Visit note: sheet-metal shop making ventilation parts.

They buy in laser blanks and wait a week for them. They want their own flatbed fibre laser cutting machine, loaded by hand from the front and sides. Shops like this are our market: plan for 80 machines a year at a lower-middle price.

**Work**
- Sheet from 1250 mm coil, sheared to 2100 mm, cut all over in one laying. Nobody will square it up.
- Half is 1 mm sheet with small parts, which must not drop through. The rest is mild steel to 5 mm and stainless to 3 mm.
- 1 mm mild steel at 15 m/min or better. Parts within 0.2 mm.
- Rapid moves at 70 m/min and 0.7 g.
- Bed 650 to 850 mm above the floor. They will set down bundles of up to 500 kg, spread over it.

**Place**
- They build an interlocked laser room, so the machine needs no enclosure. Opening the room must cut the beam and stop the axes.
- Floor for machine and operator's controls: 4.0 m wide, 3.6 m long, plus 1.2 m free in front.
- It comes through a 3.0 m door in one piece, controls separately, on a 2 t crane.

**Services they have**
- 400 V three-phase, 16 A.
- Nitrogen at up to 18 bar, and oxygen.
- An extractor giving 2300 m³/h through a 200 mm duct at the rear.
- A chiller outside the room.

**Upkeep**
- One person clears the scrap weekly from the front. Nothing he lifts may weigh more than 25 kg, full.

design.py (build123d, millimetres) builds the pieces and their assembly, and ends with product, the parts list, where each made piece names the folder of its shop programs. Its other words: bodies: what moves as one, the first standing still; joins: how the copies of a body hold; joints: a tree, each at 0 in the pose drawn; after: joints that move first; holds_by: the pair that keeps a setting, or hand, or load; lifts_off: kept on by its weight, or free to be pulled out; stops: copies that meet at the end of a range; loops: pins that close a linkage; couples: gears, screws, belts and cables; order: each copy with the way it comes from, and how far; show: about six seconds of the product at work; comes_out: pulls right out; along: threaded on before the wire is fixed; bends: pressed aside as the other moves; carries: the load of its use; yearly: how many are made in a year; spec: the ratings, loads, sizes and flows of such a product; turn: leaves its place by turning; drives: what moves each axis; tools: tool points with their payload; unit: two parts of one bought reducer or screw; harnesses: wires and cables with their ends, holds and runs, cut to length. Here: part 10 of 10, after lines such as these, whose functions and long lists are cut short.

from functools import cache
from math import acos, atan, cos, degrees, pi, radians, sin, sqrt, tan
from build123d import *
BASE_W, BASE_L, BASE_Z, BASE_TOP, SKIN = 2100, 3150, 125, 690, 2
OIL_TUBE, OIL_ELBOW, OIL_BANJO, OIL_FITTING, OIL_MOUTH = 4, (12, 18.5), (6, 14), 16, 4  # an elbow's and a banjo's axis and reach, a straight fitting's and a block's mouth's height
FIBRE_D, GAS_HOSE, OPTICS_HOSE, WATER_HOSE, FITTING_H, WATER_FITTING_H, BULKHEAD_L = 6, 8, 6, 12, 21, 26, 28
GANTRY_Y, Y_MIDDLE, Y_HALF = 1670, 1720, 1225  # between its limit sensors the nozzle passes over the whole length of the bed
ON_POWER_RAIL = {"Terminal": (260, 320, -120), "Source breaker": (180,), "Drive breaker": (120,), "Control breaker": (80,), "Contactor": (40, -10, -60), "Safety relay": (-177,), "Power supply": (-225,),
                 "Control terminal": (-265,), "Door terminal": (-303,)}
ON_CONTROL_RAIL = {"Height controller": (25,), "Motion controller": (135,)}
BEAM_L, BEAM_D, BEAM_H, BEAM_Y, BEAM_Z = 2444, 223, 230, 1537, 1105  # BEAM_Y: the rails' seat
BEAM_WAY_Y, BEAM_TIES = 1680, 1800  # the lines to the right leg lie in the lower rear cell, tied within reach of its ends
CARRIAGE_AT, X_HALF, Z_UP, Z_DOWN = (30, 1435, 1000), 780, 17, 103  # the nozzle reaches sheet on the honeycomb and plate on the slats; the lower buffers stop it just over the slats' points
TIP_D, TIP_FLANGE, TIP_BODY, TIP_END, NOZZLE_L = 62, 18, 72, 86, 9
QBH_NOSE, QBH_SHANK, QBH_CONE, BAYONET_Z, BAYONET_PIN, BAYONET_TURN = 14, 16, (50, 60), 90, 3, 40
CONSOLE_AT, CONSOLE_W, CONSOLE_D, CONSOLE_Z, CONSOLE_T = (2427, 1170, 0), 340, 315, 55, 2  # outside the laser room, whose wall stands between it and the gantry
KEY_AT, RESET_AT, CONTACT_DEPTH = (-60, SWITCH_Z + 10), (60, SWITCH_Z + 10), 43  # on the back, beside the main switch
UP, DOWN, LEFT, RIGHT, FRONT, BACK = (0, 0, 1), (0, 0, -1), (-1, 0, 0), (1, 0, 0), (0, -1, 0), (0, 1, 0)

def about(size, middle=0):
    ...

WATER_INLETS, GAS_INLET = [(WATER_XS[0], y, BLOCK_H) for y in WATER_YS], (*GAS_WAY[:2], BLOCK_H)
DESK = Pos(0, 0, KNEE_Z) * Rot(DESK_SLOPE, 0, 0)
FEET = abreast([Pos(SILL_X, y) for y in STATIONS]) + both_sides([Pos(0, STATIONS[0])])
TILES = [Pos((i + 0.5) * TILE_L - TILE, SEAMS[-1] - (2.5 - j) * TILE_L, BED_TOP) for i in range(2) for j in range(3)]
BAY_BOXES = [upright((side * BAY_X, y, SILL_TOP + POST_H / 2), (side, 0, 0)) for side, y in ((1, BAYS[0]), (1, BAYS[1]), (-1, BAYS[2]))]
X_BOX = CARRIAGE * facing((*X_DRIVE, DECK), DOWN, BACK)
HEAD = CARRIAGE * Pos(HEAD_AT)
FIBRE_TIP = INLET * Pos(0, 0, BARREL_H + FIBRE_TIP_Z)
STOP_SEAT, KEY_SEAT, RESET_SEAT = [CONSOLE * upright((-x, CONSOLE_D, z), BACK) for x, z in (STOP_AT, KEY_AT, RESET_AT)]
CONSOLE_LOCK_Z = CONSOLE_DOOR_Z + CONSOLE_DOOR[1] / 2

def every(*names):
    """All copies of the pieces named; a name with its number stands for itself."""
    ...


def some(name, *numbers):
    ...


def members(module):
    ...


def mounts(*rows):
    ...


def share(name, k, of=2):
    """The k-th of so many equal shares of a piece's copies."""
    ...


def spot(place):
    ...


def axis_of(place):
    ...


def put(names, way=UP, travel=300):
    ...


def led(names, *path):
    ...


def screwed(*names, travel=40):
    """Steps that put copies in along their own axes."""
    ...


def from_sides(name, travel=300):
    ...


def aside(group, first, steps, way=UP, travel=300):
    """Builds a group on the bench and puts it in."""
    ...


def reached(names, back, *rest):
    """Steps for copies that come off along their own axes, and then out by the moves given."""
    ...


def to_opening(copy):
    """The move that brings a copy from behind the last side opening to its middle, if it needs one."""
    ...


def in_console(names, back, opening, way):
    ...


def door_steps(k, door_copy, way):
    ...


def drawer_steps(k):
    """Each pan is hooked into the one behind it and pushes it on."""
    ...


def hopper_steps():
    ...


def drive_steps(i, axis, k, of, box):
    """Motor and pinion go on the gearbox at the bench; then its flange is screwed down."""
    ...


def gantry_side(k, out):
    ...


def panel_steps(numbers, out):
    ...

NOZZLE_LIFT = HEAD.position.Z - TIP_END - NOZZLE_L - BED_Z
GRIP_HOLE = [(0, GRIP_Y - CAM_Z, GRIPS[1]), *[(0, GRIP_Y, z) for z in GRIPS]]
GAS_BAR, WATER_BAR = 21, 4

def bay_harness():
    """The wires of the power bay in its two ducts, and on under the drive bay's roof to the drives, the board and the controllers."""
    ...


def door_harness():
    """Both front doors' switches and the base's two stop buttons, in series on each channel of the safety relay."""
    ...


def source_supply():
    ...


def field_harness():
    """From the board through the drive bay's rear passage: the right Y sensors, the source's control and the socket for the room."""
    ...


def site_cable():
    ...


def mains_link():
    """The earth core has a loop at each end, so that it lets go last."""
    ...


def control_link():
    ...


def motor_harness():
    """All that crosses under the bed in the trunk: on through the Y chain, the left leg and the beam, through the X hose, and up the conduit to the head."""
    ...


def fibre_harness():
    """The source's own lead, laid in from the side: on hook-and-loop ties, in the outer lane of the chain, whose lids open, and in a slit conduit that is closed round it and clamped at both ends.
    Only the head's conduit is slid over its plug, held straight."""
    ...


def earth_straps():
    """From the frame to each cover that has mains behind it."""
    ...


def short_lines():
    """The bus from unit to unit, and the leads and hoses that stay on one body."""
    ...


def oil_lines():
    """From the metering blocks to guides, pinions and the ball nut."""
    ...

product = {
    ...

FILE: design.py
    # Supply: 400 V, 3 phases, N and PE, 7.5 kW, fused 16 A on site, by the site cable to the console's main switch, and by the mains link to the terminals X1.
    #   Breaker Q1 C16, contactor K1, terminals X2: laser source, 400 V 8 A, 4 x 2.5.
    #   Breaker Q2 C10, contactors K2 and K4 in series, each on its own contact of K3, terminals X3: the four servo drives, 230 V, one phase for each Y drive (5.5 A) and one for X and Z (5.6 A), 1.5 mm2.
    #   Breaker Q3 C4: power supply G1, 24 V 6.5 A, terminals X4: safety relay K3, the contactors' coils, and the interface board.
    # The board fuses four branches: the console's computer, which feeds the screen; both fans, both controllers and the Z brake; valves, dampers and oiler; the sensors. A ribbon takes its signals to the motion controller.
    # Motors: each has a screened power cable and a screened encoder cable from its drive; the Z drive switches the brake, on two more cores. A bus links controllers and drives.
    # Inputs: four Y sensors, two X sensors and the Z sensor (3 x 0.14 each), the oiler's level, the source's and the chiller's alarms, the safety relay's state.
    # Outputs: nitrogen, oxygen, oiler and extractor (relays on the board), gas regulator and source (0 to 10 V, gate, enable), red lamp and beacon (2 x 0.25 each).
    # Height controller: the amplifier on the head, by a screened 4 x 0.25; a coax goes on to the nozzle.
    #   It stops Z when the nozzle touches, and at a limit 5 under the bed, or 8.5 for plate on the slats, which it takes from the Z motor's absolute encoder.
    #   With the limit at 8.5 the motion controller keeps the nozzle's axis 15 inside the bed's end rims, which stand higher than its tip.
    # Dampers: three actuators, 24 V 10 W, two running at a time, in a chain on the RS-485 bus (4 x 0.34); the motion controller opens the zone that the nozzle is coming to.
    # The console's stop button, the room interlock and, by the terminals X5, both front doors' switches and the base's two stop buttons lie in series on both channels of K3, which drops K1, K2 and K4.
    #   The drives then short their motors and so brake them. The reset button and the contactors' mirror contacts restart K3.
    #   The source's interlock runs through K3 and the key switch; its own fibre interlock runs in the fibre's armour and closes only when the plug is locked in the receiver.
    # Earth: studs in the console, both bays and the gantry, a core to each drive and motor and to the source, straps to both bays' panels and the console's door; 0 V is earthed at G1.
    # Gas: nitrogen and oxygen from the rear ports to the valves, and by one hose to the head; these hoses are ordered for 30 bar. Water: the chiller's two circuits, to the source, and through the fibre's plug to the mirror block.
    # Oil: from the oiler to a metering block on each saddle, and on to both guide blocks and the pinion.
    #   A third line goes to the junction on the carriage: X pinion, the metering block of the X guides, and that of the Z guides and the ball nut.
    "harnesses": [motor_harness(), fibre_harness(), bay_harness(), door_harness(), source_supply(), field_harness(), site_cable(), mains_link(), control_link(), *earth_straps(), *short_lines(), *oil_lines()],
    # Screws on the gantry and the barrel go in with medium threadlocker. The fibre socket is turned to face the conduit's guide and locked by the barrel's nut.
    # Earth nuts and the fibre plug are listed before their lines: the nuts go on over the lugs, and the plug comes on the source's fibre
    "order": [
        # The base weldment
        {"put": every("Side sill")}, put(["End sill", "Floor tie"]), put("Chain sill", LEFT), put("Foot bush"),
        put(["Runner", "Duct saddle", "Source shelf", "Post", "Mullion"]), put(["Keeper", "Interlock pad"]), put("Cable trunk", DOWN),
        *aside("duct", ["Fume duct"], [put("Duct cap", FRONT), put("Duct stub")]),
        put("Girder"), put("Lintel"), put("Stay boss", FRONT), put(["Lifting boss", "Cross member"]), put("Rail pad"), *from_sides("Rack ledge"), put("Stop post"),
        *hopper_steps(),
        put("Hopper chute", UP, 400), put("Drawer roof", FRONT, 2400), put("Runner flare", FRONT),
        *[step for k, box in enumerate(BAY_BOXES, 1) for step in aside(f"bay {k}", [f"Bay box-{k}"], [*screwed(*share("Plate boss", k, 3), travel=300), put(f"Bay roof-{k}"), put(("Bay floor-1", "Drive bay floor-1", "Bay floor-2")[k - 1], DOWN)], axis_of(box))],
        put(some("Earth stud", 1, 2) + some("Earth tab", 1, 2), RIGHT), put("Lacing bar", RIGHT), put("Bed side"), put(["Bed front", "Bed end", "Cross bearer"]), put("Slat comb"), put("Side rim"), put("End rim"),
        put(every("Small boss")[:5], UP, 40), put(some("Small boss", 6, 7), DOWN, 40), put("Tray boss", LEFT), put("Skin boss", FRONT),
        *reached([*mounts("roof", "source", "field", "optics"), mounts("fibre")[0]], 30, (300, 0, 0)), *reached(mounts("fibre")[1:-1], 20, (0, 0, -100)),
        *screwed(mounts("rear")[1], mounts("gas")[1], *mounts("sill"), mounts("fibre")[-1]), put("Line guard", DOWN, 60),
        put("Right skin", RIGHT), put("Left skin", LEFT), put("Rear skin", BACK), put("Front skin", FRONT), put("Apron"),
        # Feet, ways and racks
        *[step for k, foot in enumerate(FEET, 1) for step in aside(f"foot {k}", members({"Foot disc": [foot], "Foot plate": [foot]}), [put(f"Foot stem-{k}"), put(f"Foot nut-{k}")], DOWN, 100)],
        put("Y rail"), *screwed("Y rail screw", "Y rail strip"), put("Y block", BACK, 1500), *reached(["Oil elbow"], 10, (0, 0, 100)),
        *screwed(*every("Rack pin")[:2]), put("Y rack"), *[led([copy], (0, 0, -230), *to_opening(copy), (60 * side, 0, 0)) for k, side in ((1, 1), (2, -1)) for copy in share("Y rack screw", k)],
        *screwed("Y sensor", *some("Sensor nut", 1, 2, 3, 4), travel=55),
        put("Sight plug", RIGHT), put("Slot edging", DOWN, 40), *reached(["Trunk bush"], 20, (0, 0, -300)),
        *screwed("Gas port", "Optics port", "Water port", "Room socket", *some("Gland", 4, 5)),
        *reached([*share("Gas port nut", 1), "Water port nut", "Socket nut"], 85, (0, 0, -400)), *reached(share("Gas port nut", 2), 85, (0, 0, 400)),
        *reached([*some("Gas fitting", 1, 2), *some("Water fitting", 1, 2)], 58, (0, 0, -400)), *reached(["Optics fitting"], 58, (0, 0, 400)),
        *reached(some("Gland nut", 4, 5), 30, (200, 0, 0)), led(["Passage tube"], (0, -100, 0), (300, 0, 0)), *screwed("Passage plug", "Passage grommet", "Floor grommet", *some("Earth nut", 1, 2), travel=30),
        *reached([*mounts("floor", "height"), mounts("rear")[0]], 30, (300, 0, 0)), *reached(mounts("dampers"), 20, (0, 0, -100)),
        *reached([*mounts("post"), mounts("gas")[0]], 30, (-300, 0, 0)), *reached(mounts("lintel"), 20, (0, 0, -100), (0, -200, 0)),
        *[step for side, row in ((1, mounts("right")), (-1, mounts("left", "side stop"))) for copy in row for step in reached([copy], 12, (0, 0, -100), *to_opening(copy), (100 * side, 0, 0))],
        put(["Sealed stop body-1", "Sealed stop head-1"], LEFT), *reached(["Stop nut-2"], CONTACT_DEPTH, (0, 0, -250), (-150, 0, 0)), *reached(mounts("corner", "deck"), 20, (0, 0, -450)),
        # Bays, drawers and doors
        put("Power plate", RIGHT), led(["Drive plate"], (0, 0, 8), (300, 0, 0)), put("Gas plate", LEFT), *screwed(*every("Plate screw")[:-4], "Power rail", "Control rail", "Wire duct", *every("Mounting screw")[:8], travel=300),
        *[put(copy, RIGHT) for copy in every(*ON_POWER_RAIL)], *screwed(*ON_CONTROL_RAIL, "End stop", "Y servo drive", "XZ servo drive", "Gas valves", "Unit screw", travel=300),
        *screwed(*mounts("riser", "valves"), "Standoff", "Interface board", "Board screw", travel=300),
        *[put([f"Fan frame-{k}", f"Fan rotor-{k}"], RIGHT) for k in (1, 2)], *screwed("Fan screw"), *reached(["Fan nut"], 20, (-200, 0, 0), (0, 150, 0), (0, 0, -400)),
        put("Laser source", RIGHT, 900), *screwed(*share("Plate screw", 4, 4), *some("Water fitting", 3, 4)), *reached(some("Gas fitting", 3, 4, 5), 20, (-300, 0, 0)),
        *drawer_steps(1), *drawer_steps(2),
        led(["Interlock switch"], (0, 0, -10), (0, -200, 0)), *reached(["Interlock screw"], 45, (0, -200, 0)), put("Door stay", FRONT), *screwed(*share("Stay screw", 2), travel=20),
        *door_steps(1, "Right door-1", FRONT), *door_steps(2, "Left door-1", FRONT), *reached(some("Pivot screw", 1, 2), 20, (0, 80, 0), (0, 0, -300)), *screwed(*some("Pivot screw", 4, 5), travel=20),
        *[led([f"Stay screw-{k}"], (0, 0, -20), (0, 80, 0), (420 * side, 0, 0), (0, 0, -450)) for k, side in ((1, 1), (2, -1))],

        *reached(some("Lock cam", 1, 2), -55, (0, 0, -300)), *reached(some("Cam screw", 1, 2), 55, (0, 0, -300)),
        *panel_steps((5, 6), LEFT), *screwed("Skin screw"),
        put("Y tray", LEFT), *screwed(*share("Tray screw", 1)), put("Y chain"), *reached(["Y chain screw"], 90, (-300, 0, 0)), *screwed(*every("Tray nut")[:2]),
        put("Rear deck"), *screwed("Deck screw"), put(["Sealed stop body-2", "Sealed stop head-2"]), *screwed("Stop nut-3", travel=60),
        put("Hopper liner", UP, 450), *[step for k in (1, 2, 3) for step in (put([f"Damper case-{k}", f"Damper blade-{k}"], UP, 400), *aside(f"zone lid {k}", [f"Zone lid-{k}"], [put(f"Spark hood-{k}")]))],
        put("Slag cap"), put("Slat"),
        *[put([f"Honeycomb-{k}", f"Honeycomb rim-{k}"], UP, 40) for k in range(1, len(TILES) + 1)], *screwed(*every("Clamp screw")[:-2]),
        # Gantry
        put("Saddle shim"), *gantry_side(1, RIGHT), *gantry_side(2, LEFT),
        put("Beam"), *screwed("Beam screw", travel=260), *screwed("Hole plug", "Outlet edging", "Oiler grommet"), *[led([copy], (0, 0, 40), (x, 0, 0)) for copy, x in zip(every("Cable bush"), (150, -150))],
        *[led([copy], (0, 0, 30), (x, 0, 0)) for copy, x in zip(mounts("cell"), about(BEAM_L - BEAM_TIES + 100))],
        put("X rail", FRONT), *screwed("X rail screw", "X rail strip"), *screwed(*share("Rack pin", 3, 3)), put("X rack"), put("Edge strip", FRONT), *screwed("X rack screw", "Strip screw"),
        *aside("slider", ["Slider"], [*screwed("Oil fitting-4", "X banjo-1", "X metering block", *share("Metering screw", 3, 4)),
                                      *[step for k in range(1, 5) for step in aside(f"x block {k}", [f"X block-{k}"], screwed(f"X banjo-{k + 1}"), BACK)], *screwed(*every("Slider screw")[2:])], RIGHT, 1400),
        put("Beam post", FRONT), *screwed("X buffer", *mounts("lamp")), *screwed("Post screw", "X sensor", *some("Sensor nut", 5, 6), travel=75),
        put("Cover pad", FRONT), *aside("cover", ["Beam cover"], [put(["Cover rib", "Cover block", "Cover lug-2"], BACK), put("Cover lug-1", BACK), *screwed("Lug screw")], FRONT), *screwed(*every("Slider screw")[:2], travel=80),
        put("Grease lid"), *screwed("Lid screw"),
        *aside("x tray", ["X tray"], screwed(*mounts("tray", "fibre rise")), BACK), put("Oiler", BACK), *screwed(*share("Tray screw", 2), *every("Clamp screw")[-2:]),
        *screwed("Hose clamp-1", "Fibre clamp-1", *share("Hose clamp screw", 1), *every("Tray nut")[2:]),
        # Carriage and Z axis
        put("Carriage plate", FRONT), *aside("top plate", ["Top plate"], [*aside("x guard", ["X guard"], [*screwed(*some("Guard insert", 3, 4, 5), "Oil fitting-3"), put("Oil felt-3", BACK)], DOWN), *screwed("X guard screw")]),
        *screwed("Carriage screw", "Top plate screw", "Oil junction", *share("Metering screw", 4, 4)),
        *drive_steps(3, "X", 1, 1, X_BOX), *screwed(*mounts("hood")),
        put("Riser", BACK), *aside("hose arm", ["Hose arm"], [put("Lacing post")], BACK), *screwed("Arm screw", "Hose clamp-2", "Fibre clamp-2", *share("Hose clamp screw", 2)),
        *screwed(*some("Dowel", 9, 10)), put("Z body", FRONT), *screwed("Z body screw", "Jack screw", travel=150), *reached(mounts("z oil"), 20, (0, 0, 120)), put("Z rail", FRONT), *screwed("Z rail screw", "Screw plug", "Oil hole screw"),
        *[step for k in range(1, 5) for step in aside(f"z block {k}", [f"Z block-{k}"], screwed(f"Z banjo-{k}"))],
        *aside("z screw", ["Ball screw", "Ball nut"], [put("Nut bracket", DOWN), *screwed("Nut screw", "Oil fitting-5", "Z metering block", "Z metering screw"),
                                                      put(["Fixed support", "Fixed bearing"]), *screwed("Bearing nut"), put(["Free support", "Free bearing"], DOWN), put("Coupling")], FRONT),
        *screwed("Support screw", travel=130),
        *aside("z foot", ["Z foot plate"], screwed(*some("Z buffer", 1, 2)), DOWN, 60), *aside("z top", ["Z motor plate"], screwed(*some("Z buffer", 3, 4), "Z sensor", "Sensor nut-7", *mounts("home"))), *screwed("Z end screw"),
        put(["Z motor case", "Z motor shaft"]), *screwed("Z motor screw", *some("Hub screw", 4, 5), travel=160),
        put("Z slide", FRONT), *screwed("Z block screw", "Bracket screw", *some("Dowel", 11, 12)),
        *aside("hood", ["Hood"], [put("Hood right", RIGHT), put("Hood left", LEFT), *screwed("Hood vent", "Conduit guide", "Beacon", "Device nut-2")]), *screwed(*every("Mounting screw")[8:10]),
        # Cutting head
        *aside("head", ["Mirror block"], [
            *screwed("Gallery plug", "Test coupling", "Target plug", *some("Head pin", 1, 2, 3), travel=70),
            *[step for k, out in enumerate((LEFT, RIGHT), 1) for step in aside(f"mirror {k}", [f"Mirror holder-{k}"], [
                put([f"Mirror-{k}", f"Mirror seal-{k}"], [-v for v in out], 70), *screwed(*share("Tilt screw", k))], out, 90)], *screwed("Mirror screw", travel=70),
            *aside("focus", ["Lens cell"], screwed("Focus lens", "Focus ring-1"), DOWN, 60), put("Cell spring", DOWN), put("Cell ring", DOWN), *screwed("Cell lock screw", "Centring screw", "Spring plunger"),
            *aside("window", ["Window drawer"], screwed("Gas seal-1", "Window", "Focus ring-2"), FRONT, 70), *screwed(*some("Thumb screw", 1, 2)),
            *aside("tip", ["Tip flange"], screwed("Tip plug", "Gas seal-2", "Port seal"), DOWN), put("Spatter shield", DOWN), *screwed("Tip screw", *share("Shield screw", 1)),
            *aside("sensor", ["Sensor body"], [*screwed("Sensor jack", "Gas seal-3"), put(["Contact probe", "Head pin-4", "Gas seal-4"], DOWN)], DOWN),
            *[put(names, DOWN) for names in (["Ceramic ring", "Ceramic insert"], "Lock ring", "Nozzle")],
            *aside("collimator", ["Barrel"], [put("Focus spring"), *aside("sleeve", ["Collimator cell"], [put("Collimator lens"), put("Collimator ring")]), *screwed("Focus screw"),
                                              *screwed("Lower focus seal", "Upper focus seal", "Focus adjuster", travel=60)]),
            *screwed("Head water fitting", "Head gas fitting", travel=70), put("Barrel nut"), put("Fibre socket"), put("Fibre receiver"), *screwed("Receiver screw"),
            put("Fibre plug") | {"turn": {"at": spot(FIBRE_TIP), "axis": UP, "angle": BAYONET_TURN}},
        ], FRONT), *screwed("Head screw", travel=100),
        *aside("column", ["Column"], [put("Column sleeve", DOWN), led(["Height amplifier"], (0, 18, 0), (0, 0, 120)), *screwed("Device nut-3", "Thumb screw-3", "Column grommet"), put("Column cap"), put("Column spacer", BACK)], FRONT), *screwed("Column screw", travel=100),
        *screwed("Column cover", *share("Shield screw", 2)),
        put("Conduit"), *reached(["Conduit screw"], 12, (-200, 0, 0)),
        # Console
        *aside("console", ["Console chassis"], [
            *screwed("Earth stud-4", "Earth nut-4"), put("Console shell", FRONT), put("Console left", LEFT), put(["Console keeper", "Console shelf"], RIGHT), put("Console right", RIGHT),
            *aside("console back", ["Console back"], [put(["Pivot lug", "Earth tab-5"], FRONT)], BACK), *in_console(mounts("mains", "site", "desk", "screen"), 40, (0, CONSOLE_D - 50, CONSOLE_LOCK_Z), BACK),
            put(["Castor fork", "Castor wheel"], DOWN, 40), put("Computer", BACK, 400), *reached(every("Mounting screw")[10:], 80, (0, 400, 0)),
            put(["Screen case", "Screen glass"], axis_of(DESK)), put("Keypad", axis_of(DESK)), *screwed(*every("Bezel screw")[8:], travel=15),
            put(["Stop body", "Stop head"], BACK), put(["Key switch", "Key"], BACK), put(["Reset body", "Reset cap"], BACK),
            *in_console(some("Stop nut", 1, 4, 5), 50, (0, CONSOLE_D - 52, CONSOLE_LOCK_Z), BACK),
            put(["Switch body", "Switch knob"], BACK), *in_console(["Switch block-1"], -13, (0, CONSOLE_D - 13, CONSOLE_LOCK_Z), BACK),
            *screwed(*every("Gland")[:3]), *in_console(every("Gland nut")[:3], 15, (0, CONSOLE_D - 50, CONSOLE_LOCK_Z), BACK),
            *door_steps(3, "Console door-1", BACK), *in_console(["Lock cam-3"], -20, GRIP_HOLE[0], RIGHT),
            *in_console(["Pivot screw-3"], 20, GRIP_HOLE[1], RIGHT), *in_console(["Cam screw-3", "Pivot screw-6"], 20, GRIP_HOLE[2], RIGHT), put("Grip", RIGHT),
        ], RIGHT),
        # Covers over the wiring
        put("Slot seal", DOWN, 40), put("Passage seal", FRONT, 30), *screwed("Duct cover", "Bay seal", travel=300),
        *screwed("Loop guard", travel=200), *screwed("Leg cover", *every("Bezel screw")[:8], "Emission lamp"), *reached(["Device nut-1"], 16, (0, 0, 40), (100, 0, 0)), *from_sides("End plate", 60), *screwed("End plate screw"), *panel_steps((1, 2, 3), RIGHT), *panel_steps((4,), LEFT),
        *[step for k, inward in ((1, LEFT), (2, RIGHT)) for step in (
            {"group": f"side cap {k}", "steps": [{"put": [f"Side cap-{k}"]}, put(share("Cap end", k), DOWN), put(f"Spatter strip-{k}", inward), put(f"Slot brush-{k}", DOWN)]}, led([f"@side cap {k}"], (0, 0, 90), (0, -BASE_L - 100, 0)))],
        *screwed("Cap screw"),
    ],
    "show": [
        {"move": {"y axis": -900, "x axis": -600, "damper 1": 90}, "seconds": 1.2},
        {"move": {"z axis": 2 - NOZZLE_LIFT}, "seconds": 0.4},
        {"move": {"x axis": 550}, "seconds": 1.1, "steady": True},
        {"move": {"y axis": 300, "damper 1": 0, "damper 2": 90}, "seconds": 1.1, "steady": True},
        {"move": {"x axis": -600, "y axis": -900, "damper 1": 90, "damper 2": 0}, "seconds": 1.4, "steady": True},
        {"move": {"z axis": 0}, "seconds": 0.4},
        {"move": {"y axis": 0, "x axis": 0, "damper 1": 0}, "seconds": 1.2},
    ],
    "spec": {
        "grams": 1300000,
        "volts": 400,
        "watts": 7500,
        "size": [3967, 3235, 1698],
        "work": [
            {"drive": "y axis", "by": "motor", "out": "y axis", "travel": 2 * Y_HALF, "newtons": 2300, "rated": 3000},
            {"drive": "x axis", "by": "motor", "out": "x axis", "travel": 2 * X_HALF, "newtons": 360, "rated": 920},
            {"drive": "z axis", "by": "motor", "out": "z axis", "travel": Z_UP + Z_DOWN, "newtons": 400, "rated": 718},
        ],
        "flows": [  # the head's part of each; both start at the rear ports and come by the harnesses' hoses
            {"of": "gas", "bar": GAS_BAR, "in": spot(HEAD * Pos(GAS_INLET) * Pos(0, 0, FITTING_H - 1)), "out": spot(HEAD * Pos(0, 0, 1 - TIP_END - NOZZLE_L)), "bore": 1.2},
            {"of": "water", "bar": WATER_BAR, **{end: spot(HEAD * Pos(at) * Pos(0, 0, OIL_FITTING - 1)) for end, at in zip(("in", "out"), WATER_INLETS)}, "bore": 3},
        ],
        "loads": [{"in": copy, "bar": GAS_BAR} for copy in every("Tip flange", "Sensor body")],
        "mates": [["Rail pad-1", "rail bed 25"], ["Side plate-1", "planetary square 60 mount"], ["Top plate-1", "planetary square 60 mount"], ["Z motor plate-1", "servo 60 input"],
                  ["Nut bracket-1", "nut housing 16"], ["Console back-1", "22 hole", spot(STOP_SEAT), axis_of(STOP_SEAT)], ["Gas port-1", "G1/4 port"], ["Water port-1", "G1/2 port"]],
    },
}
